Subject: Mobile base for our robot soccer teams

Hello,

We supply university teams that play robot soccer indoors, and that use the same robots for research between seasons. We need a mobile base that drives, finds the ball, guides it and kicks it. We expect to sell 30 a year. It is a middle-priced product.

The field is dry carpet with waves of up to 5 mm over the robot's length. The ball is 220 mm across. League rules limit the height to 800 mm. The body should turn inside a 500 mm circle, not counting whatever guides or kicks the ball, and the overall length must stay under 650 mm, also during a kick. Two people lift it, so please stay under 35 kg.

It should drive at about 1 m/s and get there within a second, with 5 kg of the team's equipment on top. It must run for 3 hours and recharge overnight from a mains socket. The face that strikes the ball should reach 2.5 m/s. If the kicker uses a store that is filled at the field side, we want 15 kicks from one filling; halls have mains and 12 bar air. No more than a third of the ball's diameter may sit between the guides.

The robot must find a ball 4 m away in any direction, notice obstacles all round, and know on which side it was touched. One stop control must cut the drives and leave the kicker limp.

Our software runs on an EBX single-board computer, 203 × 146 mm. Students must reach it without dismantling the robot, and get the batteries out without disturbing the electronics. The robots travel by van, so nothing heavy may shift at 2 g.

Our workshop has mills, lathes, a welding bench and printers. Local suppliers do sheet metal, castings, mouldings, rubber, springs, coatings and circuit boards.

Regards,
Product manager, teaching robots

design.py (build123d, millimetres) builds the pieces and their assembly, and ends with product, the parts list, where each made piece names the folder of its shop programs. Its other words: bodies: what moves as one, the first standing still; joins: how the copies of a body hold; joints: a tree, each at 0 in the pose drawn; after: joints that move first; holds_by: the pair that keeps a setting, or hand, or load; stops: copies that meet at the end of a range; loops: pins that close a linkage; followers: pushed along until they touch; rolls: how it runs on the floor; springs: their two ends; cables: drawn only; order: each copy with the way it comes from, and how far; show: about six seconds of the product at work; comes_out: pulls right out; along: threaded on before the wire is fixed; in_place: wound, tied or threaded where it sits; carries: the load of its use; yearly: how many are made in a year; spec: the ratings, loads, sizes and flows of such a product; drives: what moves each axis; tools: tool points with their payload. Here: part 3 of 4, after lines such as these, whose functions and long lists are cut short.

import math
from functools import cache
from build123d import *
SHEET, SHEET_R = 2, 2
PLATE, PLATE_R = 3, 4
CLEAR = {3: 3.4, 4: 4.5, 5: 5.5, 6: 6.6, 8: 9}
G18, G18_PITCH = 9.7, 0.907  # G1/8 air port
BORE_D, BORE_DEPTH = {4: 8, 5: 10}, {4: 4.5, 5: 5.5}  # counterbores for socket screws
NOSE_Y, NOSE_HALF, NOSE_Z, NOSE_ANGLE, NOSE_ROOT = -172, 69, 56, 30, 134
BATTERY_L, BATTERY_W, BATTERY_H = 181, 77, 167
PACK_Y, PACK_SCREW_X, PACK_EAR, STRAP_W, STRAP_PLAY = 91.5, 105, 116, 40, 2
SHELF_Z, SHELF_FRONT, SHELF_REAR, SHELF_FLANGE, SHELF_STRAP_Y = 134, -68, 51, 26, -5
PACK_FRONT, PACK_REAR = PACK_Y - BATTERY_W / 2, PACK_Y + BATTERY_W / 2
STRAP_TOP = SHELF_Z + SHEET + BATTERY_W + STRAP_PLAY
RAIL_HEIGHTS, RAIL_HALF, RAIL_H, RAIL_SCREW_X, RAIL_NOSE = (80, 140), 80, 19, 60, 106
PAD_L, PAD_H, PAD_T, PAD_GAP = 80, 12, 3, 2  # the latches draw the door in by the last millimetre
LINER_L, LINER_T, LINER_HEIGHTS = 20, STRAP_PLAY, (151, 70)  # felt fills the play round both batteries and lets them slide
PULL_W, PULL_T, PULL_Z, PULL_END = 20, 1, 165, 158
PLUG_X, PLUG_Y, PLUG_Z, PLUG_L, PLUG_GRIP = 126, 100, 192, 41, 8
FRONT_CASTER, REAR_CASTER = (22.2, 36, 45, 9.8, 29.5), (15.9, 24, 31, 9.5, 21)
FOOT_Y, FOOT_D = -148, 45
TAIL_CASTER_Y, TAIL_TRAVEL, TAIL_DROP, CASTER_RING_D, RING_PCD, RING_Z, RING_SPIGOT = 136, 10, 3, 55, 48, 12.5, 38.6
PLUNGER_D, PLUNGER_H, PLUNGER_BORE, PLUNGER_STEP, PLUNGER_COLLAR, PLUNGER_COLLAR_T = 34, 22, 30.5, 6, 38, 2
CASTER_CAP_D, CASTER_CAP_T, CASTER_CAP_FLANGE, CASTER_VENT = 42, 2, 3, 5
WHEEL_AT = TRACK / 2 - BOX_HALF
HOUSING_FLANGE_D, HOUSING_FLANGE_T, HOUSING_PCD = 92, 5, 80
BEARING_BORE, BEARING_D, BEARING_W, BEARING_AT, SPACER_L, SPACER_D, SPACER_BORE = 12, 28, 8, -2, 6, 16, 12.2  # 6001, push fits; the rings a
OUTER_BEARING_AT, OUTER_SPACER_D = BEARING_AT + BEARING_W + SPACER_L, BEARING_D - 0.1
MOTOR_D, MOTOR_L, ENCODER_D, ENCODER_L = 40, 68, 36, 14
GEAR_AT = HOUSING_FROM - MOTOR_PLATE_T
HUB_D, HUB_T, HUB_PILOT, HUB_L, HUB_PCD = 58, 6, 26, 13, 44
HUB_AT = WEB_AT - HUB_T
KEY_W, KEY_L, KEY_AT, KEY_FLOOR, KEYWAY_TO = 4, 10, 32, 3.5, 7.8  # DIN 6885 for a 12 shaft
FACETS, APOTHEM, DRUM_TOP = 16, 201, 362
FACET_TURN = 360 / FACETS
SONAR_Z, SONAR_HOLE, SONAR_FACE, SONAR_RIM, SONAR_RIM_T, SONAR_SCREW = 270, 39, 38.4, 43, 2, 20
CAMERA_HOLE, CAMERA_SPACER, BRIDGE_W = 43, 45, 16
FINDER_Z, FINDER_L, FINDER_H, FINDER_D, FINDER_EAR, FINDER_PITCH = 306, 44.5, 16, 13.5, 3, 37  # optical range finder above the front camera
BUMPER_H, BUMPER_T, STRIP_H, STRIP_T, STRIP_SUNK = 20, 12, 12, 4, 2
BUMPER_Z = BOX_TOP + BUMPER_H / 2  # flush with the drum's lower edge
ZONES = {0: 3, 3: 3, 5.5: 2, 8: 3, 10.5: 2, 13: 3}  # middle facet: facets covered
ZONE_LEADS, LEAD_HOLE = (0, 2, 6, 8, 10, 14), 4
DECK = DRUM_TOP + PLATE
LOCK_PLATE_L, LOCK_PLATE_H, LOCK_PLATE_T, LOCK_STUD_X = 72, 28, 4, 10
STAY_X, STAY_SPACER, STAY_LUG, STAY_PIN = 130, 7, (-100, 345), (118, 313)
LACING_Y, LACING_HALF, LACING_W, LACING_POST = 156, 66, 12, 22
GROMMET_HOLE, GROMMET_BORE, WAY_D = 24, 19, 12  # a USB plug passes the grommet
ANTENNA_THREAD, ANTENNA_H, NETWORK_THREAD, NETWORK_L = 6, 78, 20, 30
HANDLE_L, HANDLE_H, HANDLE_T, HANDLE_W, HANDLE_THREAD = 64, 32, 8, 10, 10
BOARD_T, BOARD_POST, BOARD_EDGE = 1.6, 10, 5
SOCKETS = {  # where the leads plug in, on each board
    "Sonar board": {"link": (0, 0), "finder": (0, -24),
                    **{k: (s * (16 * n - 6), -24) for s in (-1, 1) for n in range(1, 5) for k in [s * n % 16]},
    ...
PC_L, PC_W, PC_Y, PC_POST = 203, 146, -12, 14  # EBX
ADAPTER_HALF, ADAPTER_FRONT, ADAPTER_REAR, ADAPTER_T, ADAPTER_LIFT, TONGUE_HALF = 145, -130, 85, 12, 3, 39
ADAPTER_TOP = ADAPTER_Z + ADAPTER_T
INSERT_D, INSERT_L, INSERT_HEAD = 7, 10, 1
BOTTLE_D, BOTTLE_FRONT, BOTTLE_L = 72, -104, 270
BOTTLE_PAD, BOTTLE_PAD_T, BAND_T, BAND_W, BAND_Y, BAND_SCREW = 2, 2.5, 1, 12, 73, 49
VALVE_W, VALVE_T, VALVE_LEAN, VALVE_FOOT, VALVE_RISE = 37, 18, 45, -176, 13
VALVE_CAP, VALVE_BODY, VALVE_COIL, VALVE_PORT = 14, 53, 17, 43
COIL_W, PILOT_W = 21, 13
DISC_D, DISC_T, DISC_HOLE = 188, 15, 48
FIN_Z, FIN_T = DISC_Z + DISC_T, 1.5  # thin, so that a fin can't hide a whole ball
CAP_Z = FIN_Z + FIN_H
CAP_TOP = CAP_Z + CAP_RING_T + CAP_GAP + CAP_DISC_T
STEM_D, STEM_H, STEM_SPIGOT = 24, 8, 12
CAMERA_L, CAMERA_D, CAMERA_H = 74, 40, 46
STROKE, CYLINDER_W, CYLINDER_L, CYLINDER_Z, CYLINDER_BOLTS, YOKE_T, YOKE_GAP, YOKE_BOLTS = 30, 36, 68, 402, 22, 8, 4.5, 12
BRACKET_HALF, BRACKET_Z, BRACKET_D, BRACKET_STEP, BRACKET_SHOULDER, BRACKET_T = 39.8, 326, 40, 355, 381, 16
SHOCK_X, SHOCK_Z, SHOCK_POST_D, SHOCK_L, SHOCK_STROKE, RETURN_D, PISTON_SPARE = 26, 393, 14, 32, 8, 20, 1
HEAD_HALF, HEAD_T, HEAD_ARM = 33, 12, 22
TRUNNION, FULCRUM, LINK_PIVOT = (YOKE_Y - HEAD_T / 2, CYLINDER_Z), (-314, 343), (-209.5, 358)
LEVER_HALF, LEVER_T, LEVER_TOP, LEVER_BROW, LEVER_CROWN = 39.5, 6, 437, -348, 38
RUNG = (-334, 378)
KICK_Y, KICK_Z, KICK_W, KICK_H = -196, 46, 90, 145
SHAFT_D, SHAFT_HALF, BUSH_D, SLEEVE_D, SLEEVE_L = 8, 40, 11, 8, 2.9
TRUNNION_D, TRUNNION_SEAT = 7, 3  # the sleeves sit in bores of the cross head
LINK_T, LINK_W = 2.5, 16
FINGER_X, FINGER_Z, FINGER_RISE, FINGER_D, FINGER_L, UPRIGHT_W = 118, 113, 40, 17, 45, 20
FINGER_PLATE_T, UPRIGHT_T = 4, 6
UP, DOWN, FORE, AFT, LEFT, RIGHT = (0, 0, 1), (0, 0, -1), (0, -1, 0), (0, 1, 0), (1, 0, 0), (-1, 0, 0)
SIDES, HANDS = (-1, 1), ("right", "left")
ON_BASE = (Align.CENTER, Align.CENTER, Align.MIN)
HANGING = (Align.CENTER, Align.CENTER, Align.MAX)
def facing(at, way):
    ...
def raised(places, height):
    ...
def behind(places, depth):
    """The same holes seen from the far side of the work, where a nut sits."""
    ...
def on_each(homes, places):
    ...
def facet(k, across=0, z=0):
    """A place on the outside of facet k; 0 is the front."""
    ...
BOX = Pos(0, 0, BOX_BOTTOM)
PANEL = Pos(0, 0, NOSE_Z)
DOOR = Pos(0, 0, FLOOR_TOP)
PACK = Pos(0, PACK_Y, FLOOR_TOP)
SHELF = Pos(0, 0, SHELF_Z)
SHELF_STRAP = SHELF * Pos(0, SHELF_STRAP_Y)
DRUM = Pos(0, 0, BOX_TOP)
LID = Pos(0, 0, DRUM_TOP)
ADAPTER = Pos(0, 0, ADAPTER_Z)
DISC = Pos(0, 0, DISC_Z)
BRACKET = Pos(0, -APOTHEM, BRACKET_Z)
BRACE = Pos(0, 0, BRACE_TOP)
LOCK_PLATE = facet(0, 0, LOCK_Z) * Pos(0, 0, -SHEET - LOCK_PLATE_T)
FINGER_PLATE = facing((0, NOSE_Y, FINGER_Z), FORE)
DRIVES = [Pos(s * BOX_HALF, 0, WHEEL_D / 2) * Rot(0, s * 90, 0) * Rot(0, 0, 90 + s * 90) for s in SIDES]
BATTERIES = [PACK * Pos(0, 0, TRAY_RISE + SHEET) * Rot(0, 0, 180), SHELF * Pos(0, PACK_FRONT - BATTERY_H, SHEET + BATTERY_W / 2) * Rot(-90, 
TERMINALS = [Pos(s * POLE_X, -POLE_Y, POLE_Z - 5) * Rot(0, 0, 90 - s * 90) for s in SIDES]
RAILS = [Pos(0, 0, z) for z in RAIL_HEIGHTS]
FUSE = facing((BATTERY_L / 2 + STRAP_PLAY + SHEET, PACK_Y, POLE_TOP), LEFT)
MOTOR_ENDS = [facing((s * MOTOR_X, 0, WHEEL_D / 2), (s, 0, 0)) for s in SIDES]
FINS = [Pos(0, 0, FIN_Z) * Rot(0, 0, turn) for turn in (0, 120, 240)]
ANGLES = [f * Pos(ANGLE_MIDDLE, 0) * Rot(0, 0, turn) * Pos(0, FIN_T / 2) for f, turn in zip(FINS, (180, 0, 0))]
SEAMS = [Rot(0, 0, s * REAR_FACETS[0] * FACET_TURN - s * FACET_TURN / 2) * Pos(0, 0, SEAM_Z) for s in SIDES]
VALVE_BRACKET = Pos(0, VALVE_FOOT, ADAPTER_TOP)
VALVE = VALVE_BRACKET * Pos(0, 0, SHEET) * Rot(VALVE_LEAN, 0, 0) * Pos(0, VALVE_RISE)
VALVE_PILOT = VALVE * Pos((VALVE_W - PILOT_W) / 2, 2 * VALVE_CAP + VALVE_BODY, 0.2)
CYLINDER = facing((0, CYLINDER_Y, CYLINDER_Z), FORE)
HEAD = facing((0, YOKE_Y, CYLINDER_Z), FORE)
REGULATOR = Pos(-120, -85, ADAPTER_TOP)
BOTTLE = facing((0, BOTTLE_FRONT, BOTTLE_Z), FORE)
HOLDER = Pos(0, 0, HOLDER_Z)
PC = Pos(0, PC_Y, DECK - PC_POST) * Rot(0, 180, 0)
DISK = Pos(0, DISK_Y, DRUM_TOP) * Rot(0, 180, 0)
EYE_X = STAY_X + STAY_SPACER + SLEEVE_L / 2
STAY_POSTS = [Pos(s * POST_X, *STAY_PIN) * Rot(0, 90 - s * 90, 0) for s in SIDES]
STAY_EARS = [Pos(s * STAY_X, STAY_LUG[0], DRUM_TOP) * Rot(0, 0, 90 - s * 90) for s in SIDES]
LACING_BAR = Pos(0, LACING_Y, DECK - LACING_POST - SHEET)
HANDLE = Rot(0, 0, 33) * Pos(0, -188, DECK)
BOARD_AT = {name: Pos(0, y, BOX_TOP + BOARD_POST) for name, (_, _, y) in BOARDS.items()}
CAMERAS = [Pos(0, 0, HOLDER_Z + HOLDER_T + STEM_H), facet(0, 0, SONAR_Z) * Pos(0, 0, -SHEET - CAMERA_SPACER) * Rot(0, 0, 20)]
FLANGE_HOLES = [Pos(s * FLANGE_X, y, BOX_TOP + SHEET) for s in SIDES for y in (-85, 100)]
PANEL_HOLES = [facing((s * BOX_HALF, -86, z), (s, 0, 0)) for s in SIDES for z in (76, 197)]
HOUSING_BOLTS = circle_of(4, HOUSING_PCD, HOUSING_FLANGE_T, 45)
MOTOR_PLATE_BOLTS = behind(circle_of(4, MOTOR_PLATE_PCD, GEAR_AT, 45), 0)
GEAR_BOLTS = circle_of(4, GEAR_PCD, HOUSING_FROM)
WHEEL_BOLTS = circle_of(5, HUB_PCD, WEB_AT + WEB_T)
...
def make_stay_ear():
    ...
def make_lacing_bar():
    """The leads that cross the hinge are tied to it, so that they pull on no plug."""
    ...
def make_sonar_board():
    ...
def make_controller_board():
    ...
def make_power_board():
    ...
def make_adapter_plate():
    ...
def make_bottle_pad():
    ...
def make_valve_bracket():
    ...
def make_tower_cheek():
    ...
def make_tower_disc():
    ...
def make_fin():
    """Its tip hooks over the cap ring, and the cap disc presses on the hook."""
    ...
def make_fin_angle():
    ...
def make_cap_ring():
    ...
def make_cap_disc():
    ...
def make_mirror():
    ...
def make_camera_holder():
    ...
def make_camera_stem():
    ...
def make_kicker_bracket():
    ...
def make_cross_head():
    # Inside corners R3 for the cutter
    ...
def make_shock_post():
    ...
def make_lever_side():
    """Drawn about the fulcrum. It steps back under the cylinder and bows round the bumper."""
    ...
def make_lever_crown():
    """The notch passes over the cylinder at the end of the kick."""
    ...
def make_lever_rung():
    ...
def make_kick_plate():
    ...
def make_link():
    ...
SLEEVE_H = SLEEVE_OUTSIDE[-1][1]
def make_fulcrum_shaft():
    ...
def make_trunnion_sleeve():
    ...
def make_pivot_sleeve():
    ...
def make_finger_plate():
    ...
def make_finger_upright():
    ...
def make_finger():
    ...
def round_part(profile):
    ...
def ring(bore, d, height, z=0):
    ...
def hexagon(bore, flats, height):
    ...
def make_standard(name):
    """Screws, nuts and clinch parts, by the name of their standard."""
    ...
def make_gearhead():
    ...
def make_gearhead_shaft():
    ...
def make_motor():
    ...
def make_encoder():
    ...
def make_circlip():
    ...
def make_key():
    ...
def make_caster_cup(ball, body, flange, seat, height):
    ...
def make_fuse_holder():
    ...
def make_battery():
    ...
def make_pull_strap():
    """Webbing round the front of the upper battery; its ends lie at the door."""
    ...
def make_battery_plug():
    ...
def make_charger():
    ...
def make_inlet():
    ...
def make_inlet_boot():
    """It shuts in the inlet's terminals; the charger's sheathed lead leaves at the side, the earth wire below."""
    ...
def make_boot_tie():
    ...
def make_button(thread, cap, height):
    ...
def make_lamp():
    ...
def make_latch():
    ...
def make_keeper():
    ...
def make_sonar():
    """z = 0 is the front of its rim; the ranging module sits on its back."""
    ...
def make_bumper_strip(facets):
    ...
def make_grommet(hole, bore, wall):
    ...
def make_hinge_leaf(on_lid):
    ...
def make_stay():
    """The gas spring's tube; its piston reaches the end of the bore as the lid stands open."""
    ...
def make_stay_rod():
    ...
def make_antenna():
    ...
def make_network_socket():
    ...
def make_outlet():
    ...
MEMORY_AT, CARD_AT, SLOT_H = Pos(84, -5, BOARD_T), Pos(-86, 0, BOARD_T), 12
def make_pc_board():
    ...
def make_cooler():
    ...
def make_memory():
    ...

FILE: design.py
def make_capture_card():
    """It lies over the PC board on a right-angle plug."""
    with BuildPart() as card:
        Box(BOARD_T, 80, SLOT_H + 2, align=ON_BASE)
        with Locations((38, 0, SLOT_H + 2)):
            Box(86, 96, BOARD_T, align=ON_BASE)
            with GridLocations(36, 40, 2, 2):
                Box(20, 20, BOARD_T + 2, align=ON_BASE)
    return card.part


def make_disk():
    with BuildPart() as disk:
        with BuildSketch():
            RectangleRounded(100, 70, 2)
        extrude(amount=9.5)
        holes(behind(DISK_BOLTS, 0), 3, 4.5)
    return disk.part


def make_camera():
    """An egg with the lens on its flank, along z, and an M3 socket opposite."""
    egg = Plane(Pos(-7, 0, CAMERA_D / 2 + 0.5) * Rot(0, -8, 0))
    with BuildPart() as camera:
        with BuildSketch(egg):
            Ellipse(CAMERA_L / 2, CAMERA_D / 2)
            split(bisect_by=Plane.XZ)
        revolve(axis=Axis(egg.origin, egg.x_dir))
        Cylinder(9, 8, align=ON_BASE)
        Cylinder(6.5, CAMERA_H - 4, align=ON_BASE)
        holes([facing((0, 0, 0), DOWN)], 3, 9)
    return camera.part


def make_lens():
    return round_part([(0, -4), (14, -4), (14, 0, 0.6), (9, 0), (4, -2), (0, -1.6)])


def make_bottle():
    """z = 0 is the face of its neck."""
    with BuildPart() as bottle:
        end = -BOTTLE_L
        revolve(turned([(G18, 0), (24, 0), (24, -8), (BOTTLE_D, -8, 16), (BOTTLE_D, end + 6, 16), (24, end + 6), (24, end), (G18, end),
                        (G18, end + 8), (BOTTLE_D - 4, end + 8, 14), (BOTTLE_D - 4, -10, 14), (G18, -10)]), Axis.Z)
    return bottle.part


def make_bottle_band():
    radius, top = BOTTLE_D / 2, BOTTLE_PAD + BOTTLE_D
    with BuildPart() as band:
        path = both_halves([(-BAND_SCREW - 7, 0), (-radius, 0), (-radius, top)])
        extrude(Plane.XZ * folded(path, BAND_T, [1.5, radius, radius, 1.5]), BAND_W / 2, both=True)
        holes(BAND_BOLTS, CLEAR[4], BAND_T)
    return band.part


def make_relief_valve():
    return round_part([(0, -6), (G18, -6), (G18, 0), (15, 0), (15, 5), (12, 5), (12, 18, 1), (0, 18)])


def make_fitting(thread, tube, d, length):
    """Straight push-in fitting; z = 0 is the face of the port."""
    return round_part([(2.5, -5), (thread, -5), (thread, 0), (d, 0), (d, length, 0.6), (tube + 2, length), (tube + 2, length - 2), (tube + 0.1, length - 2), (tube + 0.1, 0), (2.5, 0)])


def make_release_ring(tube, d):
    return round_part([(tube + 0.1, -2), (tube + 2, -2), (tube + 2, 0), (d, 0), (d, 2.2, 0.5), (tube + 0.1, 2.2)])


ELBOW_RISE, ELBOW_REACH, TEE_REACH = 11, 18, 12


def make_elbow():
    """Its tube leaves along +x."""
    with BuildPart() as elbow:
        revolve(turned([(0, -5), (G18, -5), (G18, 0), (14, 0), (14, ELBOW_RISE + 7, 6), (0, ELBOW_RISE + 7)]), Axis.Z)
        with Locations(facing((0, 0, ELBOW_RISE), LEFT)):
            Cylinder(6.8, ELBOW_REACH, align=ON_BASE)
        holes([facing((ELBOW_REACH, 0, ELBOW_RISE), LEFT)], 8.1, ELBOW_REACH + 3)
        holes([facing((ELBOW_REACH, 0, ELBOW_RISE), LEFT)], 10, 2)
        holes([facing((0, 0, -5), DOWN)], 5, ELBOW_RISE + 5)
    return elbow.part


def make_tee():
    with BuildPart() as tee:
        Cylinder(6.5, 2 * TEE_REACH, rotation=(0, 90, 0))
        Cylinder(6, TEE_REACH + 2, align=ON_BASE)
        Cylinder(4.05, 2 * TEE_REACH, rotation=(0, 90, 0), mode=Mode.SUBTRACT)
        Cylinder(4.02, TEE_REACH + 2, align=ON_BASE, mode=Mode.SUBTRACT)
    return tee.part


REGULATOR_H = 42


def make_regulator():
    with BuildPart() as regulator:
        Box(37, 80, REGULATOR_H, align=ON_BASE)
        chamfer(regulator.edges().filter_by(Axis.Z), 1.5)
        with Locations(facing((-7, 40, 36), AFT)):  # knob
            Cylinder(10, 24, align=ON_BASE)
            Cylinder(6.5, 40, align=ON_BASE)
        with Locations(facing((11, 40, 37), AFT)):  # gauge
            Cylinder(7, 12, align=ON_BASE)
        holes([Pos(-11.5, -40, REGULATOR_H)], 12, 14)
        with Locations(facing((1.5, -40, 35), FORE)):  # cover screw
            Cylinder(1.75, 1, align=ON_BASE)
        holes([REGULATOR_IN, REGULATOR_OUT], G18, 7)
        holes(raised(REGULATOR_BOLTS, REGULATOR_H), CLEAR[4], REGULATOR_H)
        holes(raised(REGULATOR_BOLTS, REGULATOR_H), BORE_D[4], 12)
    return regulator.part


DUMP_COIL, DUMP_COIL_L = REGULATOR * facing((0, 40, 13), AFT), 26


def make_dump_coil():
    with BuildPart() as coil:
        with BuildSketch():
            RectangleRounded(22, 22, 2)
        extrude(amount=DUMP_COIL_L)
    return coil.part


def make_valve_body():
    with BuildPart() as valve:
        with Locations((0, VALVE_CAP + VALVE_BODY / 2, 0)):
            Box(VALVE_W, VALVE_BODY, VALVE_T, align=ON_BASE)
        chamfer(valve.edges().filter_by(Axis.Y), 0.8)
        holes(VALVE_PORTS + VALVE_EXHAUSTS, G18, 7)
        holes(VALVE_BOLTS + [Pos(-14.5, VALVE_PORT - 9, VALVE_T)], CLEAR[3], VALVE_T)
    return valve.part


def make_valve_block(width, length):
    with BuildPart() as block:
        Box(width, length, VALVE_T - 0.4, align=(Align.CENTER, Align.MIN, Align.MIN))
        chamfer(block.edges().filter_by(Axis.Y), 0.8)
    return block.part


def make_valve_pilot():
    block, button = make_valve_block(PILOT_W, VALVE_COIL), facing((PILOT_W / 2, 3, VALVE_T / 2), LEFT)
    with BuildPart() as pilot:
        add(block)
        with Locations(button):  # manual override
            Cylinder(2.5, 1.5, align=ON_BASE)
    return pilot.part


GUIDE_RODS = [Pos(s * 12, -s * 12) for s in SIDES]


def make_cylinder_barrel():
    """Compact cylinder, bore 20, with two guide rods; z = 0 is its rear face."""
    with BuildPart() as barrel:
        with BuildSketch():
            RectangleRounded(CYLINDER_W, CYLINDER_W, 4)
        extrude(amount=CYLINDER_L)
        holes([Pos(0, 0, 14 + 10 + STROKE + PISTON_SPARE)], 20, 10 + STROKE + 2 * PISTON_SPARE)
        holes([Pos(0, 0, CYLINDER_L)], 10.1, 20)
        holes(raised(GUIDE_RODS, CYLINDER_L), 5.1, CYLINDER_L - 14)
        holes(CYLINDER_HOLES, 5, 12, CYLINDER)
        holes(CYLINDER_PORTS, 5, 6)
    return barrel.part


def make_cylinder_rod():
    yoke = CYLINDER_L + YOKE_GAP + STROKE
    with BuildPart() as rod:
        revolve(turned([(0, 14 + STROKE), (19.9, 14 + STROKE), (19.9, 24 + STROKE), (10, 24 + STROKE), (10, yoke), (0, yoke)]), Axis.Z)
        with BuildSketch(Plane.XY.offset(yoke)):
            RectangleRounded(CYLINDER_W - 2, CYLINDER_W - 2, 5)
        extrude(amount=YOKE_T)
        with Locations(*raised(GUIDE_RODS, yoke)):
            Cylinder(2.5, yoke - STROKE - 16, align=HANGING)
        holes(raised(HEAD_BOLTS + HEAD_SPARES, yoke + YOKE_T - HEAD_T), 4, YOKE_T)
    return rod.part


SHOCK_COLLAR = YOKE_GAP + YOKE_T


def make_shock_absorber():
    """z = 0 is the seat of its stop collar."""
    return round_part([(0, -SHOCK_L), (10, -SHOCK_L), (10, 0), (12.5, 0), (12.5, SHOCK_COLLAR, 0.5), (3.1, SHOCK_COLLAR), (3.1, -6), (7, -6), (7, -10 - SHOCK_STROKE), (0, -10 - SHOCK_STROKE)])


def make_shock_plunger():
    return round_part([(0, -10), (6.9, -10), (6.9, -6), (3, -6), (3, SHOCK_COLLAR + SHOCK_STROKE), (0, SHOCK_COLLAR + SHOCK_STROKE)])


def make_return_buffer():
    height = NOSE_Y - FINGER_PLATE_T - KICK_Y - PLATE
    return round_part([(0, -10), (5, -10), (5, 0), (RETURN_D, 0), (RETURN_D, height, 2), (0, height)])


def make_finger_tip():
    return round_part([(0, -8), (6, -8), (6, 0), (15, 0), (15, 6, 2), (12.5, 6), (12.5, 22, 6), (0, 22)])


def make_equipment_insert():
    """Its head lies under the plate; z = 0 is the plate's underside."""
    return round_part([(5, -INSERT_HEAD), (10, -INSERT_HEAD), (10, 0), (INSERT_D, 0), (INSERT_D, INSERT_L), (5, INSERT_L)])


def make_lid_handle():
    half = (HANDLE_L + HANDLE_T) / 2
    with BuildPart() as handle:
        extrude(Plane.XZ * folded(both_halves([(half, 0), (half, HANDLE_H)]), HANDLE_T, 4), HANDLE_W / 2, both=True)
        holes(HANDLE_FEET, 4, HANDLE_THREAD)
    return handle.part


def make_range_finder():
    """Its back is hollow, for its plug and the grommet."""
    with BuildPart() as finder:
        Box(FINDER_L, FINDER_H, FINDER_EAR, align=ON_BASE)
        Box(FINDER_PITCH - 7, FINDER_H, FINDER_D, align=ON_BASE)
        holes(FINDER_BOLTS, CLEAR[3], FINDER_EAR)
        holes([Pos(0, 0, 4)], 9, 4)
        holes([Pos(s * 9, 0, FINDER_D) for s in SIDES], 7, 1)  # lenses
    return finder.part


def make_terminal_cap():
    """The terminal's lead leaves at the side."""
    with BuildPart() as cap:
        Cylinder(10, 11, align=ON_BASE)
        holes([Pos(0, 0, 9.5)], 11.8, 9.5)
        holes([facing((10, 0, 2.5), LEFT)], 6, 5)
    return cap.part


# ---- Where each piece's copies go
def aimed(x, start, toward):
    """A flat bar in an upright plane at x, from one (y, z) toward another."""
    return Location(Plane((x, *start), x_dir=(0, toward[0] - start[0], toward[1] - start[1]), z_dir=LEFT))


FOOT, CASTER_RING, PLUNGER = Pos(0, FOOT_Y, FOOT_Z), Pos(0, TAIL_CASTER_Y, RING_Z), Pos(0, TAIL_CASTER_Y, PLUNGER_Z)
BALLS = [Pos(0, FOOT_Y, FRONT_CASTER[0] / 2), Pos(0, TAIL_CASTER_Y, REAR_CASTER[0] / 2)]
GEARHEADS = raised(DRIVES, GEAR_AT)
BEARINGS = on_each(DRIVES, [Pos(0, 0, BEARING_AT), Pos(0, 0, OUTER_BEARING_AT)])
BRIDGE = raised(EYES[:1], -SHEET - CAMERA_SPACER)
ELBOWS = [BOTTLE * Rot(0, 0, 182), REGULATOR * REGULATOR_OUT * Rot(0, 0, 22)]
ELBOW_MOUTHS = on_each(ELBOWS, [facing((ELBOW_REACH, 0, ELBOW_RISE), LEFT)])
TEE = Pos(-65, BOTTLE_FRONT - ELBOW_RISE, 415.5) * Rot(-35, 0, 0)  # in line with the bottle's elbow and the regulator's inlet
REDUCER = Pos(-79, -143, 419) * Rot(0, -24, -6) * facing((0, 0, 0), LEFT)
FITTING_L, SHORT_FITTING_L = 15, 4
STAYS = [aimed(s * EYE_X, STAY_LUG, STAY_PIN) for s in SIDES]
PLUGS = [Pos(s * PLUG_X, PLUG_Y, PLUG_Z) for s in SIDES]


def liners(y, heights):
    """Under a strap's bridge and inside its legs."""
    return [place for s in SIDES for place in (
        facing((s * 50, y, STRAP_TOP), DOWN) * Rot(0, 0, 90), *[facing((s * (BATTERY_L / 2 + STRAP_PLAY), y, z), (-s, 0, 0)) for z in heights])]


AT = {
    "Tub": [BOX], "Front panel": [PANEL], "Door": [DOOR], "Battery tray": [PACK], "Battery strap": [PACK], "Battery": BATTERIES,

    "Battery shelf": [SHELF], "Shelf strap": [SHELF_STRAP], "Shelf grommet": SHELF_GROMMETS, "Fuse holder": [FUSE],
    "Strap liner": liners(SHELF_STRAP_Y, LINER_HEIGHTS[:1]) + liners(PACK_Y, LINER_HEIGHTS), "Pull strap": [Pos(0, 0, PULL_Z)], "Battery plug": PLUGS,
    "Door rail": RAILS, "Battery pad": on_each(RAILS, [facing((0, PACK_REAR + PAD_GAP, RAIL_H - PAD_H / 2 - 1), FORE)]),
    "Foot": [FOOT], "Front caster cup": [FOOT], "Front caster ball": BALLS[:1], "Caster ring": [CASTER_RING], "Rear caster cup": [PLUNGER], "Rear caster ball": BALLS[1:],
    "Caster plunger": [PLUNGER], "Caster spring": raised([PLUNGER], PLUNGER_STEP), "Caster cap": [TAIL_CASTER], "Inlet boot": [INLET], "Boot tie": [INLET],
    "Charger": [CHARGER], "Mains inlet": [INLET], "On button": BUTTONS[:1], "Off button": BUTTONS[1:], "Button nut": behind(BUTTONS, SHEET),
    "Charge lamp": LAMPS[:1], "Power lamp": LAMPS[1:], "Lamp nut": behind(LAMPS, SHEET),
    "Earth washer": EARTH, "Earth lug": raised(EARTH, LUG_T + NUT_H), "Latch": LATCHES, "Latch keeper": LATCHES,
    "Bearing housing": DRIVES, "Motor plate": DRIVES, "Wheel shaft": DRIVES, "Hub": DRIVES, "Wheel disc": DRIVES, "Tyre": raised(DRIVES, WHEEL_AT),
    "Gearhead": GEARHEADS, "Gearhead shaft": GEARHEADS, "Motor": raised(MOTOR_ENDS, MOTOR_L), "Encoder": on_each(MOTOR_ENDS, [Rot(0, 0, 180)]),
    "Bearing inner ring": BEARINGS, "Bearing outer ring": BEARINGS, "Bearing spacer": raised(BEARINGS, BEARING_W), "Circlip": raised(DRIVES, CIRCLIP_AT),
    "Outer spacer": raised(DRIVES, BEARING_AT + BEARING_W), "Key": on_each(DRIVES, KEY_SEATS), "Hub washer": raised(DRIVES, HUB_AT + HUB_L),
    "Drum floor": [DRUM], "Drum front": [DRUM], "Drum rear": [DRUM], "Hinge brace": [BRACE], "Lock plate": [LOCK_PLATE], "Seam strip": SEAMS, "Floor grommet": GROMMETS,
    "Sonar": raised(EYES[1:], -SHEET), "Sonar retainer": raised(EYES[1:], -SHEET), "Stop button": [STOP_BUTTON], "Stop button nut": behind([STOP_BUTTON], SHEET),
    "Camera spacer": behind(on_each(EYES[:1], EYE_BOLTS), SHEET), "Camera bridge": BRIDGE, "Camera": CAMERAS, "Camera lens": raised(CAMERAS, CAMERA_H),
    "Bumper segment": [facet(k, 0, BUMPER_Z) for k in range(FACETS)],
    **{name: [Rot(0, 0, k * FACET_TURN) * Pos(0, 0, BUMPER_Z) for k in ZONES if ZONES[k] == n] for name, n in (("Long bumper strip", 3), ("Short bumper strip", 2))},
    **{name: [place] for name, place in BOARD_AT.items()},
    "Lid": [LID], "Hinge drum leaf": [HINGE], "Hinge lid leaf": [HINGE], "Stay post": STAY_POSTS, "Stay ear": STAY_EARS, "Lacing bar": [LACING_BAR],
    "Stay": STAYS, "Stay rod": STAYS, "Stay spacer": STAY_PIVOTS,
    "Antenna": [ANTENNA], "Antenna nut": behind([ANTENNA], PLATE), "Network socket": [NETWORK], "Network nut": behind([NETWORK], PLATE),
    "Pivot sleeve": LINK_PIVOTS + raised(STAY_PIVOTS, STAY_SPACER), "Power outlet": OUTLETS, "Lid grommet": [VALVE_WAY],
    "Camera grommet": [CAMERA_WAY], "Strip grommet": STRIP_WAYS,
    "PC board": [PC], "PC cooler": [PC * Pos(45, -10, BOARD_T)], "PC memory": raised([PC * MEMORY_AT], 1),
    "Capture card": raised([PC * CARD_AT], 1), "Disk": [DISK],
    "Adapter plate": [ADAPTER], "Adapter spacer": raised(ADAPTER_HOLES + TONGUE_HOLES, DECK - ADAPTER_TOP),
    "Bottle": [BOTTLE], "Bottle pad": [Pos(0, 0, ADAPTER_TOP)], "Bottle band": BANDS, "Relief valve": behind([BOTTLE], BOTTLE_L),
    "Regulator": [REGULATOR], "Dump coil": [DUMP_COIL], "Regulator fitting": [REGULATOR * REGULATOR_IN], "Elbow": ELBOWS, "Tee": [TEE], "Reducer": [REDUCER],
    "Valve bracket": [VALVE_BRACKET], "Valve body": [VALVE], "Valve cap": [VALVE * Pos(0, y, 0.2) for y in (0, VALVE_CAP + VALVE_BODY)],
    "Valve coil": [VALVE_PILOT * Pos(-(PILOT_W + COIL_W) / 2, 0)], "Valve pilot": [VALVE_PILOT], "Valve fitting": on_each([VALVE], VALVE_PORTS),
    "Exhaust throttle": on_each([VALVE], VALVE_EXHAUSTS[1:]), "Cylinder fitting": on_each([CYLINDER], CYLINDER_PORTS),
    "Tower cheek": CHEEKS, "Tower disc": [DISC], "Fin": FINS, "Fin angle": ANGLES, "Cap ring": [Pos(0, 0, CAP_Z)], "Mirror": [Pos(0, 0, CAP_Z)],
    "Cap disc": [Pos(0, 0, CAP_TOP)], "Camera holder": [HOLDER], "Camera stem": [HOLDER],
    "Equipment insert": EQUIPMENT_HOLES, "Lid handle": [HANDLE], "Range finder": [FINDER], "Terminal cap": on_each(BATTERIES, TERMINALS),
    "Kicker bracket": [BRACKET], "Cylinder barrel": [CYLINDER], "Cylinder rod": [CYLINDER], "Cross head": [HEAD], "Trunnion sleeve": raised(TRUNNIONS, -TRUNNION_SEAT),
    "Shock post": SHOCK_POSTS, "Shock absorber": raised(SHOCK_POSTS, CYLINDER_L), "Shock plunger": raised(SHOCK_POSTS, CYLINDER_L), "Return buffer": on_each([FINGER_PLATE], RETURN_BOLT),
    "Lever side": [facing((x, *FULCRUM), LEFT) for x in (-LEVER_HALF, LEVER_HALF - LEVER_T)],
    "Lever bush": [facing((s * (LEVER_HALF - LEVER_T), *FULCRUM), (s, 0, 0)) for s in SIDES],
    "Lever crown": [Pos(0, LEVER_BROW, LEVER_TOP)], "Lever rung": [Pos(0, *RUNG)], "Kick plate": [facing((0, KICK_Y, KICK_Z + KICK_H / 2), FORE)],
    "Fulcrum shaft": [facing((-SHAFT_HALF, *FULCRUM), LEFT)], "Link": [aimed(x, FULCRUM, LINK_PIVOT) for x in (-SHAFT_HALF - LINK_T, SHAFT_HALF)],
    "Finger plate": [FINGER_PLATE], "Finger upright": UPRIGHTS, "Finger": FINGERS, "Finger tip": raised(FINGERS, FINGER_L),
}
AT |= {"Valve fitting ring": raised(AT["Valve fitting"], FITTING_L), "Cylinder fitting ring": raised(AT["Cylinder fitting"], 12),
       "Elbow ring": ELBOW_MOUTHS, "Regulator fitting ring": raised(AT["Regulator fitting"], SHORT_FITTING_L)}

FASTENERS = {
    "Flange screw": ("ISO7380 M4x8", FLANGE_HOLES),
    "Flange nut": ("CLINCH M4", behind(FLANGE_HOLES, SHEET + PLATE)),
    "Panel screw": ("ISO7380 M4x8", PANEL_HOLES),
    "Panel nut": ("CLINCH M4", behind(PANEL_HOLES, PLATE + SHEET)),
    "Pack screw": ("ISO7380 M4x10", PACK_HOLES),
    "Pack nut": ("CLINCH M4", behind(PACK_HOLES, PLATE + 2 * SHEET)),
    "Shelf screw": ("ISO7380 M4x8", SHELF_HOLES),
    "Shelf nut": ("CLINCH M4", behind(SHELF_HOLES, PLATE + SHEET)),
    "Strap screw": ("ISO7380 M4x8", SHELF_STRAP_HOLES),
    "Strap nut": ("CLINCH M4", behind(SHELF_STRAP_HOLES, 2 * SHEET)),
    "Fuse stud": ("STUD M3x8", raised(on_each([FUSE], FUSE_BOLT), -SHEET)),
    "Fuse nut": ("ISO10511 M3", raised(on_each([FUSE], FUSE_BOLT), 1.5)),
    "Latch screw": ("ISO7380 M3x6", raised(on_each(LATCHES, LATCH_BOLTS + KEEPER_BOLTS), 1)),
    "Latch nut": ("CLINCH M3", behind(on_each(LATCHES, LATCH_BOLTS), PLATE)),
    "Keeper nut": ("CLINCH M3", behind(on_each(LATCHES, KEEPER_BOLTS), SHEET)),
    "Earth stud": ("STUD M4x12", [place * Pos(0, 0, -wall) for place, wall in zip(EARTH, EARTH_WALLS)]),
    "Earth nut": ("ISO4032 M4", raised(EARTH, LUG_T) + raised(EARTH, NUT_H + 2 * LUG_T)),
    "Foot screw": ("ISO4762 M8x16", FOOT_HOLE),
    "Caster screw": ("ISO7380 M3x12", raised(RING_HOLES, CASTER_CAP_FLANGE)),
    "Rail screw": ("ISO7380 M4x8", RAIL_HOLES),
    "Rail nut": ("CLINCH M4", behind(RAIL_HOLES, 2 * SHEET)),
    "Controls screw": ("ISO7380 M3x8", CONTROLS_HOLE),
    "Controls nut": ("ISO10511 M3", behind(CONTROLS_HOLE, SHEET)),
    "Charger screw": ("ISO7380 M4x8", CHARGER_HOLES),
    "Housing screw": ("ISO7380 M5x12", on_each(DRIVES, HOUSING_BOLTS)),
    "Housing nut": ("CLINCH M5", behind(on_each(DRIVES, HOUSING_BOLTS), HOUSING_FLANGE_T + PLATE)),
    "Gearhead screw": ("ISO10642 M4x10", on_each(DRIVES, GEAR_BOLTS)),
    "Motor plate screw": ("ISO4762 M4x12", on_each(DRIVES, MOTOR_PLATE_BOLTS)),
    "Set screw": ("ISO4026 M4x4", raised(on_each(DRIVES, [SET_SCREW]), KEY_FLOOR + KEY_W + 4)),
    "Hub screw": ("ISO7380 M5x12", raised(AT["Hub washer"], 1.2)),
    "Wheel screw": ("ISO7380 M4x12", on_each(DRIVES, WHEEL_BOLTS)),
    "Drum screw": ("ISO7380 M4x8", TAB_HOLES),
    "Drum nut": ("CLINCH M4", behind(TAB_HOLES, 2 * SHEET)),
    "Seam screw": ("ISO7380 M3x6", SEAM_HOLES),
    "Seam nut": ("CLINCH M3", behind(SEAM_HOLES, 2 * SHEET)),
    "Sonar screw": ("ISO7380 M3x8", on_each(EYES[1:], EYE_BOLTS)),
    "Spacer screw": ("ISO7380 M3x8", on_each(EYES[:1], EYE_BOLTS)),
    "Bridge screw": ("ISO7380 M3x8", behind(on_each(BRIDGE, EYE_BOLTS + [Location()]), SHEET)),
    "Board standoff": (f"STANDOFF M3x{BOARD_POST}", raised(BOARD_HOLES, -BOARD_POST)),
    "Board screw": ("ISO7380 M3x6", raised(BOARD_HOLES, BOARD_T)),
    "Brace screw": ("ISO7380 M4x8", BRACE_HOLES),
    "Brace nut": ("CLINCH M4", behind(BRACE_HOLES, 2 * SHEET)),
    "Hinge drum screw": ("ISO7380 M4x10", raised(HINGE_DRUM_HOLES, SHEET)),
    "Hinge drum nut": ("CLINCH M4", behind(HINGE_DRUM_HOLES, 2 * SHEET)),
    "Hinge lid screw": ("ISO7380 M4x8", raised(HINGE_LID_HOLES, SHEET)),
    "Hinge lid nut": ("CLINCH M4", behind(HINGE_LID_HOLES, PLATE)),
    "Post screw": ("ISO7380 M4x8", POST_HOLES),
    "Post nut": ("CLINCH M4", behind(POST_HOLES, SHEET + PLATE)),
    "Ear screw": ("ISO7380 M4x8", EAR_HOLES),
    "Ear nut": ("CLINCH M4", behind(EAR_HOLES, 2 * PLATE)),
    "Stay screw": ("ISO7380 M4x18", raised(STAY_PIVOTS, STAY_SPACER + SLEEVE_H)),
    "Stay nut": ("CLINCH M4", behind(STAY_PIVOTS, PLATE)),
    "Lacing standoff": (f"STANDOFF M3x{LACING_POST}", raised(LACING_HOLES, -SHEET - LACING_POST)),
    "Lacing screw": ("ISO7380 M3x6", LACING_HOLES),
    "Lock screw": ("ISO4762 M5x45", raised(LOCK_HOLES, BRACKET_D - BORE_DEPTH[5])),
    "Lock stud": ("STUD M4x12", behind(LOCK_STUDS, 0)),
    "Lock nut": ("ISO10511 M4", behind(LOCK_STUDS, SHEET + LOCK_PLATE_T)),
    "Long stud": ("STUD M4x30", LONG_STUDS),
    "Short stud": ("STUD M4x20", SHORT_STUDS),
    "Deck screw": ("ISO4762 M3x8", DECK_HOLES),
    "Deck nut": ("ISO10511 M3", behind(DECK_HOLES, PLATE)),
    "Handle screw": ("ISO7380 M4x10", HANDLE_HOLES),
    "Finder screw": ("ISO7380 M3x10", on_each([FINDER], FINDER_BOLTS)),
    "Finder nut": ("ISO10511 M3", behind(on_each([FINDER], FINDER_BOLTS), FINDER_EAR + SHEET)),
    "Outlet screw": ("ISO7380 M3x8", on_each(OUTLETS, OUTLET_BOLTS)),
    "PC standoff": (f"STANDOFF M3x{PC_POST}", raised(on_each([PC], PC_BOLTS), -PC_POST)),
    "PC screw": ("ISO7380 M3x6", raised(on_each([PC], PC_BOLTS), BOARD_T)),
    "Disk screw": ("ISO7380 M3x6", DISK_HOLES),
    "Adapter screw": ("ISO10642 M5x22", ADAPTER_HOLES),
    "Tongue screw": ("ISO7380 M5x25", raised(TONGUE_HOLES, SHEET)),
    "Adapter nut": ("CLINCH M5", behind(ADAPTER_HOLES + TONGUE_HOLES, ADAPTER_TOP - DRUM_TOP)),
    "Band screw": ("ISO7380 M4x12", on_each(BANDS, BAND_BOLTS)),
    "Regulator screw": ("ISO4762 M4x40", raised(on_each([REGULATOR], REGULATOR_BOLTS), REGULATOR_H - 12)),
    "Valve screw": ("ISO7380 M3x22", on_each([VALVE], VALVE_BOLTS)),
    "Valve nut": ("CLINCH M3", behind(on_each([VALVE], VALVE_BOLTS), VALVE_T + SHEET)),
    "Cheek screw": ("ISO10642 M6x25", CHEEK_HOLES),
    "Tower screw": ("ISO4762 M6x30", raised(on_each(CHEEKS, CHEEK_BOLTS), DISC_T)),
    "Angle screw": ("ISO4762 M5x16", on_each(ANGLES, ANGLE_FOOT_BOLT)),
    "Fin screw": ("ISO7380 M4x12", on_each(ANGLES, ANGLE_BOLTS)),
    "Fin nut": ("ISO10511 M4", behind(on_each(ANGLES, ANGLE_BOLTS), PLATE + FIN_T)),
    "Mirror screw": ("ISO4762 M4x20", [Pos(0, 0, CAP_TOP)]),
    "Camera screw": ("ISO4762 M3x30", behind([HOLDER], 0)),
    "Stem screw": ("ISO4762 M4x10", raised([HOLDER * STEM_CLAMP], STEM_SPIGOT / 2 - 0.05 + 10)),
    "Holder screw": ("ISO4026 M4x10", raised([HOLDER * FIN_CLAMP], FIN_T / 2 + 10)),
    "Bracket screw": ("ISO4762 M5x30", BRACKET_HOLES),
    "Cylinder screw": ("ISO4762 M5x20", raised(CYLINDER_HOLES, BRACKET_T - BORE_DEPTH[5])),
    "Shock screw": ("ISO4762 M5x20", raised(SHOCK_HOLES, BRACKET_T - BORE_DEPTH[5])),
    "Head screw": ("ISO4762 M4x14", raised(on_each([HEAD], HEAD_BOLTS), -BORE_DEPTH[4])),
    "Trunnion screw": ("ISO4762 M4x20", raised(TRUNNIONS, TRUNNION_L - TRUNNION_SEAT)),
    "Shaft screw": ("ISO7380 M4x10", raised(SHAFT_ENDS, LINK_T)),
    "Link screw": ("ISO7380 M4x12", raised(LINK_PIVOTS, SLEEVE_H)),
    "Finger plate screw": ("ISO7380 M5x10", on_each([FINGER_PLATE], FINGER_PLATE_BOLTS)),
    "Finger plate nut": ("CLINCH M5", behind(on_each([FINGER_PLATE], FINGER_PLATE_BOLTS + RETURN_BOLT), FINGER_PLATE_T + SHEET)),
    "Upright screw": ("ISO4762 M6x18", raised(UPRIGHTS, UPRIGHT_T)),
    "Upright nut": ("ISO10511 M6", behind(UPRIGHTS, FINGER_PLATE_T)),
    "Finger screw": ("ISO4762 M6x16", behind(FINGERS, UPRIGHT_T)),
}
AT |= {name: places for name, (_, places) in FASTENERS.items()}


def placed(name, piece):
    return [place * piece for place in AT[name]]


def fasteners(name):
    return placed(name, make_standard(FASTENERS[name][0]))


if __name__ == "__main__":
    assembly = Compound(children=[
        *placed("Tub", make_tub()),  # Tub
        *placed("Front panel", make_front_panel()),  # Front panel
        *placed("Door", make_door()),  # Door
        *placed("Battery tray", make_battery_tray()),  # Battery tray
        *placed("Battery strap", make_battery_strap()),  # Battery strap
        *placed("Battery", make_battery()),  # Battery
        *placed("Battery shelf", make_battery_shelf()),  # Battery shelf
        *placed("Shelf strap", make_shelf_strap()),  # Shelf strap
        *placed("Strap liner", make_strap_liner()),  # Strap liner
        *placed("Shelf grommet", make_grommet(GROMMET_HOLE, GROMMET_BORE, SHEET)),  # Shelf grommet
        *placed("Fuse holder", make_fuse_holder()),  # Fuse holder
        *placed("Battery pad", make_battery_pad()),  # Battery pad
        *placed("Door rail", make_door_rail()),  # Door rail
        *placed("Pull strap", make_pull_strap()),  # Pull strap
        *placed("Battery plug", make_battery_plug()),  # Battery plug
        *placed("Foot", make_foot()),  # Foot
        *placed("Front caster cup", make_caster_cup(*FRONT_CASTER)),  # Front caster cup
        *placed("Front caster ball", Sphere(FRONT_CASTER[0] / 2)),  # Front caster ball
        *placed("Caster ring", make_caster_ring()),  # Caster ring
        *placed("Caster plunger", make_caster_plunger()),  # Caster plunger
        *placed("Caster spring", make_caster_spring()),  # Caster spring
        *placed("Caster cap", make_caster_cap()),  # Caster cap
        *placed("Rear caster cup", make_caster_cup(*REAR_CASTER)),  # Rear caster cup
        *placed("Rear caster ball", Sphere(REAR_CASTER[0] / 2)),  # Rear caster ball
        *placed("Charger", make_charger()),  # Charger
        *placed("Mains inlet", make_inlet()),  # Mains inlet
        *placed("Inlet boot", make_inlet_boot()),  # Inlet boot
        *placed("Boot tie", make_boot_tie()),  # Boot tie
        *placed("On button", make_button(16, 20, 9)),  # On button
        *placed("Off button", make_button(16, 20, 9)),  # Off button
        *placed("Button nut", hexagon(16, 19, 4)),  # Button nut
        *placed("Charge lamp", make_lamp()),  # Charge lamp
        *placed("Power lamp", make_lamp()),  # Power lamp
        *placed("Lamp nut", hexagon(5, 7, 2)),  # Lamp nut
        *placed("Earth lug", ring(4.3, 9, LUG_T)),  # Earth lug
        *placed("Earth washer", ring(4.3, 8, LUG_T)),  # Earth washer
        *placed("Latch", make_latch()),  # Latch
        *placed("Latch keeper", make_keeper()),  # Latch keeper
        *placed("Bearing housing", make_bearing_housing()),  # Bearing housing
        *placed("Motor plate", make_motor_plate()),  # Motor plate
        *placed("Wheel shaft", make_wheel_shaft()),  # Wheel shaft
        *placed("Hub", make_hub()),  # Hub
        *placed("Wheel disc", make_wheel_disc()),  # Wheel disc
        *placed("Tyre", make_tyre()),  # Tyre
        *placed("Gearhead", make_gearhead()),  # Gearhead
        *placed("Gearhead shaft", make_gearhead_shaft()),  # Gearhead shaft
        *placed("Motor", make_motor()),  # Motor
        *placed("Encoder", make_encoder()),  # Encoder
        *placed("Bearing inner ring", ring(BEARING_BORE, 17.1, BEARING_W)),  # Bearing inner ring
        *placed("Bearing outer ring", ring(17.2, BEARING_D, BEARING_W)),  # Bearing outer ring
        *placed("Bearing spacer", make_bearing_spacer()),  # Bearing spacer
        *placed("Outer spacer", make_outer_spacer()),  # Outer spacer
        *placed("Circlip", make_circlip()),  # Circlip
        *placed("Key", make_key()),  # Key
        *placed("Hub washer", ring(5.3, 15, 1.2)),  # Hub washer
        *placed("Drum floor", make_drum_floor()),  # Drum floor
        *placed("Drum front", make_drum_front()),  # Drum front
        *placed("Drum rear", make_drum_rear()),  # Drum rear
        *placed("Hinge brace", make_hinge_brace()),  # Hinge brace
        *placed("Lock plate", make_lock_plate()),  # Lock plate
        *placed("Seam strip", make_seam_strip()),  # Seam strip
        *placed("Floor grommet", make_grommet(GROMMET_HOLE, GROMMET_BORE, SHEET)),  # Floor grommet
        *placed("Sonar", make_sonar()),  # Sonar
        *placed("Sonar retainer", make_sonar_retainer()),  # Sonar retainer
        *placed("Stop button", make_button(22, 32, 13)),  # Stop button
        *placed("Stop button nut", hexagon(22, 27, 5)),  # Stop button nut
        *placed("Camera spacer", hexagon(3, 5.5, CAMERA_SPACER)),  # Camera spacer
        *placed("Camera bridge", make_camera_bridge()),  # Camera bridge
        *placed("Camera", make_camera()),  # Camera
        *placed("Camera lens", make_lens()),  # Camera lens
        *placed("Bumper segment", make_bumper_segment()),  # Bumper segment
        *placed("Long bumper strip", make_bumper_strip(3)),  # Long bumper strip
        *placed("Short bumper strip", make_bumper_strip(2)),  # Short bumper strip
        *placed("Sonar board", make_sonar_board()),  # Sonar board
        *placed("Controller board", make_controller_board()),  # Controller board
        *placed("Power board", make_power_board()),  # Power board
        *placed("Lid", make_lid()),  # Lid
        *placed("Hinge drum leaf", make_hinge_leaf(False)),  # Hinge drum leaf
        *placed("Hinge lid leaf", make_hinge_leaf(True)),  # Hinge lid leaf
        *placed("Stay post", make_stay_post()),  # Stay post
        *placed("Stay ear", make_stay_ear()),  # Stay ear
        *placed("Lacing bar", make_lacing_bar()),  # Lacing bar
        *placed("Stay", make_stay()),  # Stay
        *placed("Stay rod", make_stay_rod()),  # Stay rod
        *placed("Stay spacer", ring(4.3, 12, STAY_SPACER)),  # Stay spacer
        *placed("Antenna", make_antenna()),  # Antenna
        *placed("Antenna nut", hexagon(ANTENNA_THREAD, 8, 2)),  # Antenna nut
        *placed("Network socket", make_network_socket()),  # Network socket
        *placed("Network nut", hexagon(NETWORK_THREAD, 24, 4)),  # Network nut
        *placed("Pivot sleeve", make_pivot_sleeve()),  # Pivot sleeve
        *placed("Power outlet", make_outlet()),  # Power outlet
        *placed("Lid grommet", make_grommet(9, 6.5, PLATE)),  # Lid grommet
        *placed("Camera grommet", make_grommet(GROMMET_HOLE, GROMMET_BORE, PLATE)),  # Camera grommet
        *placed("Strip grommet", make_grommet(LEAD_HOLE, 2.6, SHEET)),  # Strip grommet
        *placed("PC board", make_pc_board()),  # PC board
        *placed("PC cooler", make_cooler()),  # PC cooler
        *placed("PC memory", make_memory()),  # PC memory
        *placed("Capture card", make_capture_card()),  # Capture card
        *placed("Disk", make_disk()),  # Disk
        *placed("Adapter plate", make_adapter_plate()),  # Adapter plate
        *placed("Adapter spacer", ring(5.3, 10, ADAPTER_LIFT)),  # Adapter spacer
        *placed("Bottle", make_bottle()),  # Bottle
        *placed("Bottle pad", make_bottle_pad()),  # Bottle pad
        *placed("Bottle band", make_bottle_band()),  # Bottle band
        *placed("Relief valve", make_relief_valve()),  # Relief valve
        *placed("Regulator", make_regulator()),  # Regulator
        *placed("Dump coil", make_dump_coil()),  # Dump coil

        *placed("Regulator fitting", make_fitting(G18, 8, 14, SHORT_FITTING_L)),  # Regulator fitting
        *placed("Elbow", make_elbow()),  # Elbow
        *placed("Tee", make_tee()),  # Tee
        *placed("Reducer", ring(6, 10, 4, -2)),  # Reducer
        *placed("Valve bracket", make_valve_bracket()),  # Valve bracket
        *placed("Valve body", make_valve_body()),  # Valve body
        *placed("Valve cap", make_valve_block(VALVE_W, VALVE_CAP)),  # Valve cap
        *placed("Valve coil", make_valve_block(COIL_W, VALVE_COIL)),  # Valve coil
        *placed("Valve pilot", make_valve_pilot()),  # Valve pilot
        *placed("Valve fitting", make_fitting(G18, 6, 12, FITTING_L)),  # Valve fitting
        *placed("Exhaust throttle", ring(2.5, G18, 6, -6)),  # Exhaust throttle
        *placed("Cylinder fitting", make_fitting(5, 6, 10, 12)),  # Cylinder fitting
        *placed("Tower cheek", make_tower_cheek()),  # Tower cheek
        *placed("Tower disc", make_tower_disc()),  # Tower disc
        *placed("Fin", make_fin()),  # Fin
        *placed("Fin angle", make_fin_angle()),  # Fin angle
        *placed("Cap ring", make_cap_ring()),  # Cap ring
        *placed("Mirror", make_mirror()),  # Mirror
        *placed("Cap disc", make_cap_disc()),  # Cap disc
        *placed("Camera holder", make_camera_holder()),  # Camera holder
        *placed("Camera stem", make_camera_stem()),  # Camera stem
        *placed("Equipment insert", make_equipment_insert()),  # Equipment insert
        *placed("Lid handle", make_lid_handle()),  # Lid handle
        *placed("Range finder", make_range_finder()),  # Range finder
        *placed("Terminal cap", make_terminal_cap()),  # Terminal cap
        *placed("Kicker bracket", make_kicker_bracket()),  # Kicker bracket
        *placed("Cylinder barrel", make_cylinder_barrel()),  # Cylinder barrel
        *placed("Cylinder rod", make_cylinder_rod()),  # Cylinder rod
        *placed("Cross head", make_cross_head()),  # Cross head
        *placed("Shock post", make_shock_post()),  # Shock post
        *placed("Shock absorber", make_shock_absorber()),  # Shock absorber
        *placed("Shock plunger", make_shock_plunger()),  # Shock plunger
        *placed("Return buffer", make_return_buffer()),  # Return buffer
        *placed("Trunnion sleeve", make_trunnion_sleeve()),  # Trunnion sleeve
        *placed("Lever side", make_lever_side()),  # Lever side
        *placed("Lever bush", ring(SHAFT_D, BUSH_D + 0.04, LEVER_T)),  # Lever bush
        *placed("Lever crown", make_lever_crown()),  # Lever crown
        *placed("Lever rung", make_lever_rung()),  # Lever rung
        *placed("Kick plate", make_kick_plate()),  # Kick plate
        *placed("Fulcrum shaft", make_fulcrum_shaft()),  # Fulcrum shaft
        *placed("Link", make_link()),  # Link
        *placed("Finger plate", make_finger_plate()),  # Finger plate
        *placed("Finger upright", make_finger_upright()),  # Finger upright
        *placed("Finger", make_finger()),  # Finger
        *placed("Finger tip", make_finger_tip()),  # Finger tip
        *placed("Valve fitting ring", make_release_ring(6, 12)),  # Valve fitting ring
        *placed("Cylinder fitting ring", make_release_ring(6, 12)),  # Cylinder fitting ring
        *placed("Elbow ring", make_release_ring(8, 15)),  # Elbow ring
        *placed("Regulator fitting ring", make_release_ring(8, 15)),  # Regulator fitting ring
        *fasteners("Flange screw"),  # Flange screw
        *fasteners("Flange nut"),  # Flange nut
        *fasteners("Panel screw"),  # Panel screw
        *fasteners("Panel nut"),  # Panel nut
        *fasteners("Pack screw"),  # Pack screw
        *fasteners("Pack nut"),  # Pack nut
        *fasteners("Shelf screw"),  # Shelf screw
        *fasteners("Shelf nut"),  # Shelf nut
        *fasteners("Strap screw"),  # Strap screw
        *fasteners("Strap nut"),  # Strap nut
        *fasteners("Fuse stud"),  # Fuse stud
        *fasteners("Fuse nut"),  # Fuse nut
        *fasteners("Latch screw"),  # Latch screw
        *fasteners("Latch nut"),  # Latch nut
        *fasteners("Keeper nut"),  # Keeper nut
        *fasteners("Earth stud"),  # Earth stud
        *fasteners("Earth nut"),  # Earth nut
        *fasteners("Foot screw"),  # Foot screw
        *fasteners("Caster screw"),  # Caster screw
        *fasteners("Rail screw"),  # Rail screw
        *fasteners("Rail nut"),  # Rail nut
        *fasteners("Controls screw"),  # Controls screw
        *fasteners("Controls nut"),  # Controls nut
        *fasteners("Charger screw"),  # Charger screw
        *fasteners("Housing screw"),  # Housing screw
        *fasteners("Housing nut"),  # Housing nut
        *fasteners("Gearhead screw"),  # Gearhead screw
        *fasteners("Motor plate screw"),  # Motor plate screw
        *fasteners("Set screw"),  # Set screw
        *fasteners("Hub screw"),  # Hub screw
        *fasteners("Wheel screw"),  # Wheel screw
        *fasteners("Drum screw"),  # Drum screw
        *fasteners("Drum nut"),  # Drum nut
        *fasteners("Seam screw"),  # Seam screw
        *fasteners("Seam nut"),  # Seam nut
        *fasteners("Sonar screw"),  # Sonar screw
        *fasteners("Spacer screw"),  # Spacer screw
        *fasteners("Bridge screw"),  # Bridge screw
        *fasteners("Board standoff"),  # Board standoff
        *fasteners("Board screw"),  # Board screw
        *fasteners("Brace screw"),  # Brace screw
        *fasteners("Brace nut"),  # Brace nut
        *fasteners("Hinge drum screw"),  # Hinge drum screw
        *fasteners("Hinge drum nut"),  # Hinge drum nut
        *fasteners("Hinge lid screw"),  # Hinge lid screw
        *fasteners("Hinge lid nut"),  # Hinge lid nut
        *fasteners("Post screw"),  # Post screw
        *fasteners("Post nut"),  # Post nut
        *fasteners("Ear screw"),  # Ear screw
        *fasteners("Ear nut"),  # Ear nut
        *fasteners("Stay screw"),  # Stay screw
        *fasteners("Stay nut"),  # Stay nut
        *fasteners("Lacing standoff"),  # Lacing standoff
        *fasteners("Lacing screw"),  # Lacing screw
        *fasteners("Lock screw"),  # Lock screw
        *fasteners("Lock stud"),  # Lock stud
        *fasteners("Lock nut"),  # Lock nut
        *fasteners("Long stud"),  # Long stud
        *fasteners("Short stud"),  # Short stud
        *fasteners("Deck screw"),  # Deck screw
        *fasteners("Deck nut"),  # Deck nut
        *fasteners("Handle screw"),  # Handle screw
        *fasteners("Finder screw"),  # Finder screw
        *fasteners("Finder nut"),  # Finder nut
        *fasteners("Outlet screw"),  # Outlet screw
        *fasteners("PC standoff"),  # PC standoff
        *fasteners("PC screw"),  # PC screw
        *fasteners("Disk screw"),  # Disk screw
        *fasteners("Adapter screw"),  # Adapter screw
        *fasteners("Tongue screw"),  # Tongue screw
        *fasteners("Adapter nut"),  # Adapter nut
        *fasteners("Band screw"),  # Band screw
        *fasteners("Regulator screw"),  # Regulator screw
        *fasteners("Valve screw"),  # Valve screw
        *fasteners("Valve nut"),  # Valve nut
        *fasteners("Cheek screw"),  # Cheek screw
        *fasteners("Tower screw"),  # Tower screw
        *fasteners("Angle screw"),  # Angle screw
        *fasteners("Fin screw"),  # Fin screw
        *fasteners("Fin nut"),  # Fin nut
        *fasteners("Mirror screw"),  # Mirror screw
        *fasteners("Camera screw"),  # Camera screw
        *fasteners("Stem screw"),  # Stem screw
        *fasteners("Holder screw"),  # Holder screw
        *fasteners("Bracket screw"),  # Bracket screw
        *fasteners("Cylinder screw"),  # Cylinder screw
        *fasteners("Shock screw"),  # Shock screw
        *fasteners("Head screw"),  # Head screw
        *fasteners("Trunnion screw"),  # Trunnion screw
        *fasteners("Shaft screw"),  # Shaft screw
        *fasteners("Link screw"),  # Link screw
        *fasteners("Finger plate screw"),  # Finger plate screw
        *fasteners("Finger plate nut"),  # Finger plate nut
        *fasteners("Upright screw"),  # Upright screw
        *fasteners("Upright nut"),  # Upright nut
        *fasteners("Finger screw"),  # Finger screw
    ])


# ---- Copies by name, joins and steps of assembly
def every(*names):
    return [f"{name}-{k + 1}" for name in names for k in range(len(AT[name]))]


def share(part, parts, *names):
    """The copies that belong to one of several like sub-assemblies."""
    return [copy for name in names for k, copy in enumerate(every(name)) if k * parts // len(AT[name]) == part]


def joined(copies, hosts, how):
    """Each copy with its host; the hosts share the copies evenly, in order."""
    return [[copy, hosts[k * len(hosts) // len(copies)], how] for k, copy in enumerate(copies)]


def way_of(copy, axis=(0, 0, 1)):
    name, _, number = copy.rpartition("-")
    place = AT[name][int(number) - 1]
    return tuple(round(v, 5) for v in (place * Pos(axis)).position - place.position)


def put(copies, travel, way=None, own=UP):
    """Steps that bring the copies from way, or each along an axis of its own."""
    ways = {}
    for copy in copies:
        ways.setdefault(way or way_of(copy, own), []).append(copy)
    return [{"put": some, "from": list(w), "travel": travel} for w, some in ways.items()]


def singly(copies, travel, way=None, own=UP):
    return [step for copy in copies for step in put([copy], travel, way, own)]


def screwed(*copies):
    """Screws and nuts come along their own axes."""
    size = lambda copy: FASTENERS[copy.rpartition("-")[0]][0].partition("x")[2]
    return [step for some in copies for step in put(some, int(size(some[0]) or 4) + 4)]


def screws(*names):
    return screwed(*[every(name) for name in names])


def unit(name, first, steps, way, travel):
    """A sub-assembly that is built on the bench, then brought in."""
    return [{"group": name, "steps": [{"put": first}, *steps]}, {"put": ["@" + name], "from": list(way), "travel": travel}]


def drive_steps(side, name):
    mine = lambda *names: share(side, 2, *names)
    outward, inward = way_of(mine("Hub")[0]), way_of(mine("Hub")[0], DOWN)
    bearings = [{"put": list(pair), "from": list(outward), "travel": 50} for pair in zip(mine("Bearing inner ring"), mine("Bearing outer ring"))]
    spacers = [put([spacer], 50)[0] for spacer in mine("Bearing spacer")]
    gearmotor = unit(f"{name} gearmotor", mine("Gearhead", "Gearhead shaft", "Motor", "Encoder"), [
        *put(mine("Motor plate"), 30), *screwed(mine("Gearhead screw")), *put(mine("Key")[:1], 20)], inward, 30)
    return [
        *unit(f"{name} drive", mine("Bearing housing"), [
            *put(mine("Wheel shaft"), 70, inward), bearings[0], spacers[0], *put(mine("Outer spacer"), 50), bearings[1], *put(mine("Circlip"), 25), *gearmotor,
            *screwed(mine("Motor plate screw")), *put(mine("Set screw"), 35)], outward, 160),
        *screwed(mine("Housing screw")), spacers[1], *put(mine("Key")[1:], 20), *put(mine("Hub"), 20), *put(mine("Hub washer"), 10), *screwed(mine("Hub screw"))]


def wheel_steps(side, name):
    disc, tyre = share(side, 2, "Wheel disc", "Tyre")
    return [*unit(f"{name} wheel", [disc], put([tyre], 45), way_of(disc), 80), *screwed(share(side, 2, "Wheel screw"))]


def caster_steps(holder, name, way):
    return unit(name.lower(), [holder], [{"put": every(f"{name} cup", f"{name} ball"), "from": list(DOWN), "travel": 30}], way, 50)


def earth_steps(k):
    stud, washer, lug = (every(name)[k] for name in ("Earth stud", "Earth washer", "Earth lug"))
    first, second = every("Earth nut")[k::len(EARTH)]
    return [*put([stud], 15, own=DOWN), *singly([washer, first, lug, second], 15)]


def on_half(facets, *names):
    """The copies on one half of the drum."""
    return [copy for name in names for copy, place in zip(every(name), AT[name]) if on_facets([place], facets)]


def bumper_steps(facets):
    return [*put(on_half(facets, "Strip grommet"), 10), *singly(on_half(facets, "Bumper segment"), 20)]


def pivot_steps(k):
    """Sleeve and screw of one of the gas springs' four eyes."""
    return [*put([every("Pivot sleeve")[len(LINK_PIVOTS) + k]], 10), *screwed([every("Stay screw")[k]])]


def ear_steps(side, name):
    mine = lambda *names: share(side, 2, *names)
    return [*unit(f"{name} stay ear", mine("Stay ear"), screwed([every("Stay nut")[side]]), DOWN, 30), *screwed(mine("Ear screw"))]


def stay_steps(side, name):
    mine, inward, k = lambda *names: share(side, 2, *names), (-SIDES[side], 0, 0), len(EAR_PIVOTS) + side
    return [*unit(f"{name} stay post", mine("Stay post"), screwed(mine("Post nut"), [every("Stay nut")[k]]), UP, 70), *screwed(mine("Post screw")),
            *put([every("Stay spacer")[k]], 15), *put(mine("Stay", "Stay rod"), 30, inward), *pivot_steps(k)]


def fitting_steps(name, part=0, parts=1):
    """Each push-in fitting comes with its release ring."""
    return [{"put": list(pair), "from": list(way_of(pair[0])), "travel": 15} for pair in zip(share(part, parts, name), share(part, parts, name + " ring"))]


# ---- Leads and tubes
def lead(d, finish, *corners, body="frame", lid_from=None):
    """A cable along straight runs between corners, with round bends; from corner lid_from on it is fast to the lid."""
    points = [Vector(c) for c in corners]
    ways = [(b - a).normalized() for a, b in zip(points, points[1:])]
    stops = [(0, points[0], ways[0])]
    for k in range(1, len(ways)):
        reach = max(3.3 * d * math.tan(math.radians(ways[k - 1].get_angle(ways[k])) / 2), 1)
        stops += [(k, points[k] - ways[k - 1] * reach, ways[k - 1]), (k, points[k] + ways[k] * reach, ways[k])]
    stops.append((len(ways), points[-1], ways[-1]))
    on = lambda k: "lid" if lid_from is not None and k >= lid_from else body
    return {"d": d, "finish": finish, "through": [[on(k), [round(v, 2) for v in p], [round(v, 4) for v in w]] for k, p, w in stops]}


def tube(d, *stops):
    """An air tube through (point, direction)."""
    return {"d": d, "finish": "light grey plastic", "through": [["lid", [round(v, 2) for v in Vector(p)], [round(v, 4) for v in Vector(w).normalized()]] for p, w in stops]}


def out_of(place, height=0):
    return (place * Pos(0, 0, height)).position, place.z_axis.direction


def into(place, height=0):
    return (place * Pos(0, 0, height)).position, -place.z_axis.direction


def plug(board, socket, lane, dx=0):
    """The last two corners of a lead: above its socket, and in it."""
    x, y, z = (BOARD_AT[board] * Pos(*SOCKETS[board][socket], BOARD_T)).position
    return (x + dx, y, lane), (x + dx, y, z)


def riser(grommet, dx, dy, low, high):
    x, y, _ = GROMMETS[grommet].position
    return (x + dx, y + dy, low), (x + dx, y + dy, high)


def sonar_lead(k):
    """Round the drum toward the front, each lead inside the one before."""
    side, steps = (1, k) if k <= 8 else (-1, FACETS - k)
    lane = 175.5 - 2.5 * steps
    ring_road = [(*drum_point(side * n, 0, lane), SONAR_Z) for n in range(steps, 2, -1)] or [(*drum_point(k, 0, lane - 6), SONAR_Z)]
    return lead(2.4, "grey plastic", (*drum_point(k, 0, APOTHEM - SHEET - 17), SONAR_Z), *ring_road, *plug("Sonar board", k, SONAR_Z))


def bumper_lead(k):
    above, socket = plug("Controller board", k, 260)
    side = math.copysign(88, socket[0])
    detour = [(side * 1.1, math.copysign(150, k - 4), 233)] if k in (0, 8) else []
    start = [(*drum_point(k, 0, r), BUMPER_Z) for r in (APOTHEM + BUMPER_T - STRIP_SUNK, 180)]
    return lead(2.4, "black plastic", *start, *detour, (side, socket[1], 233), (side, socket[1], 260), above, socket)


def on_panel(place, depth):
    return tuple((place * Pos(0, 0, -depth)).position)
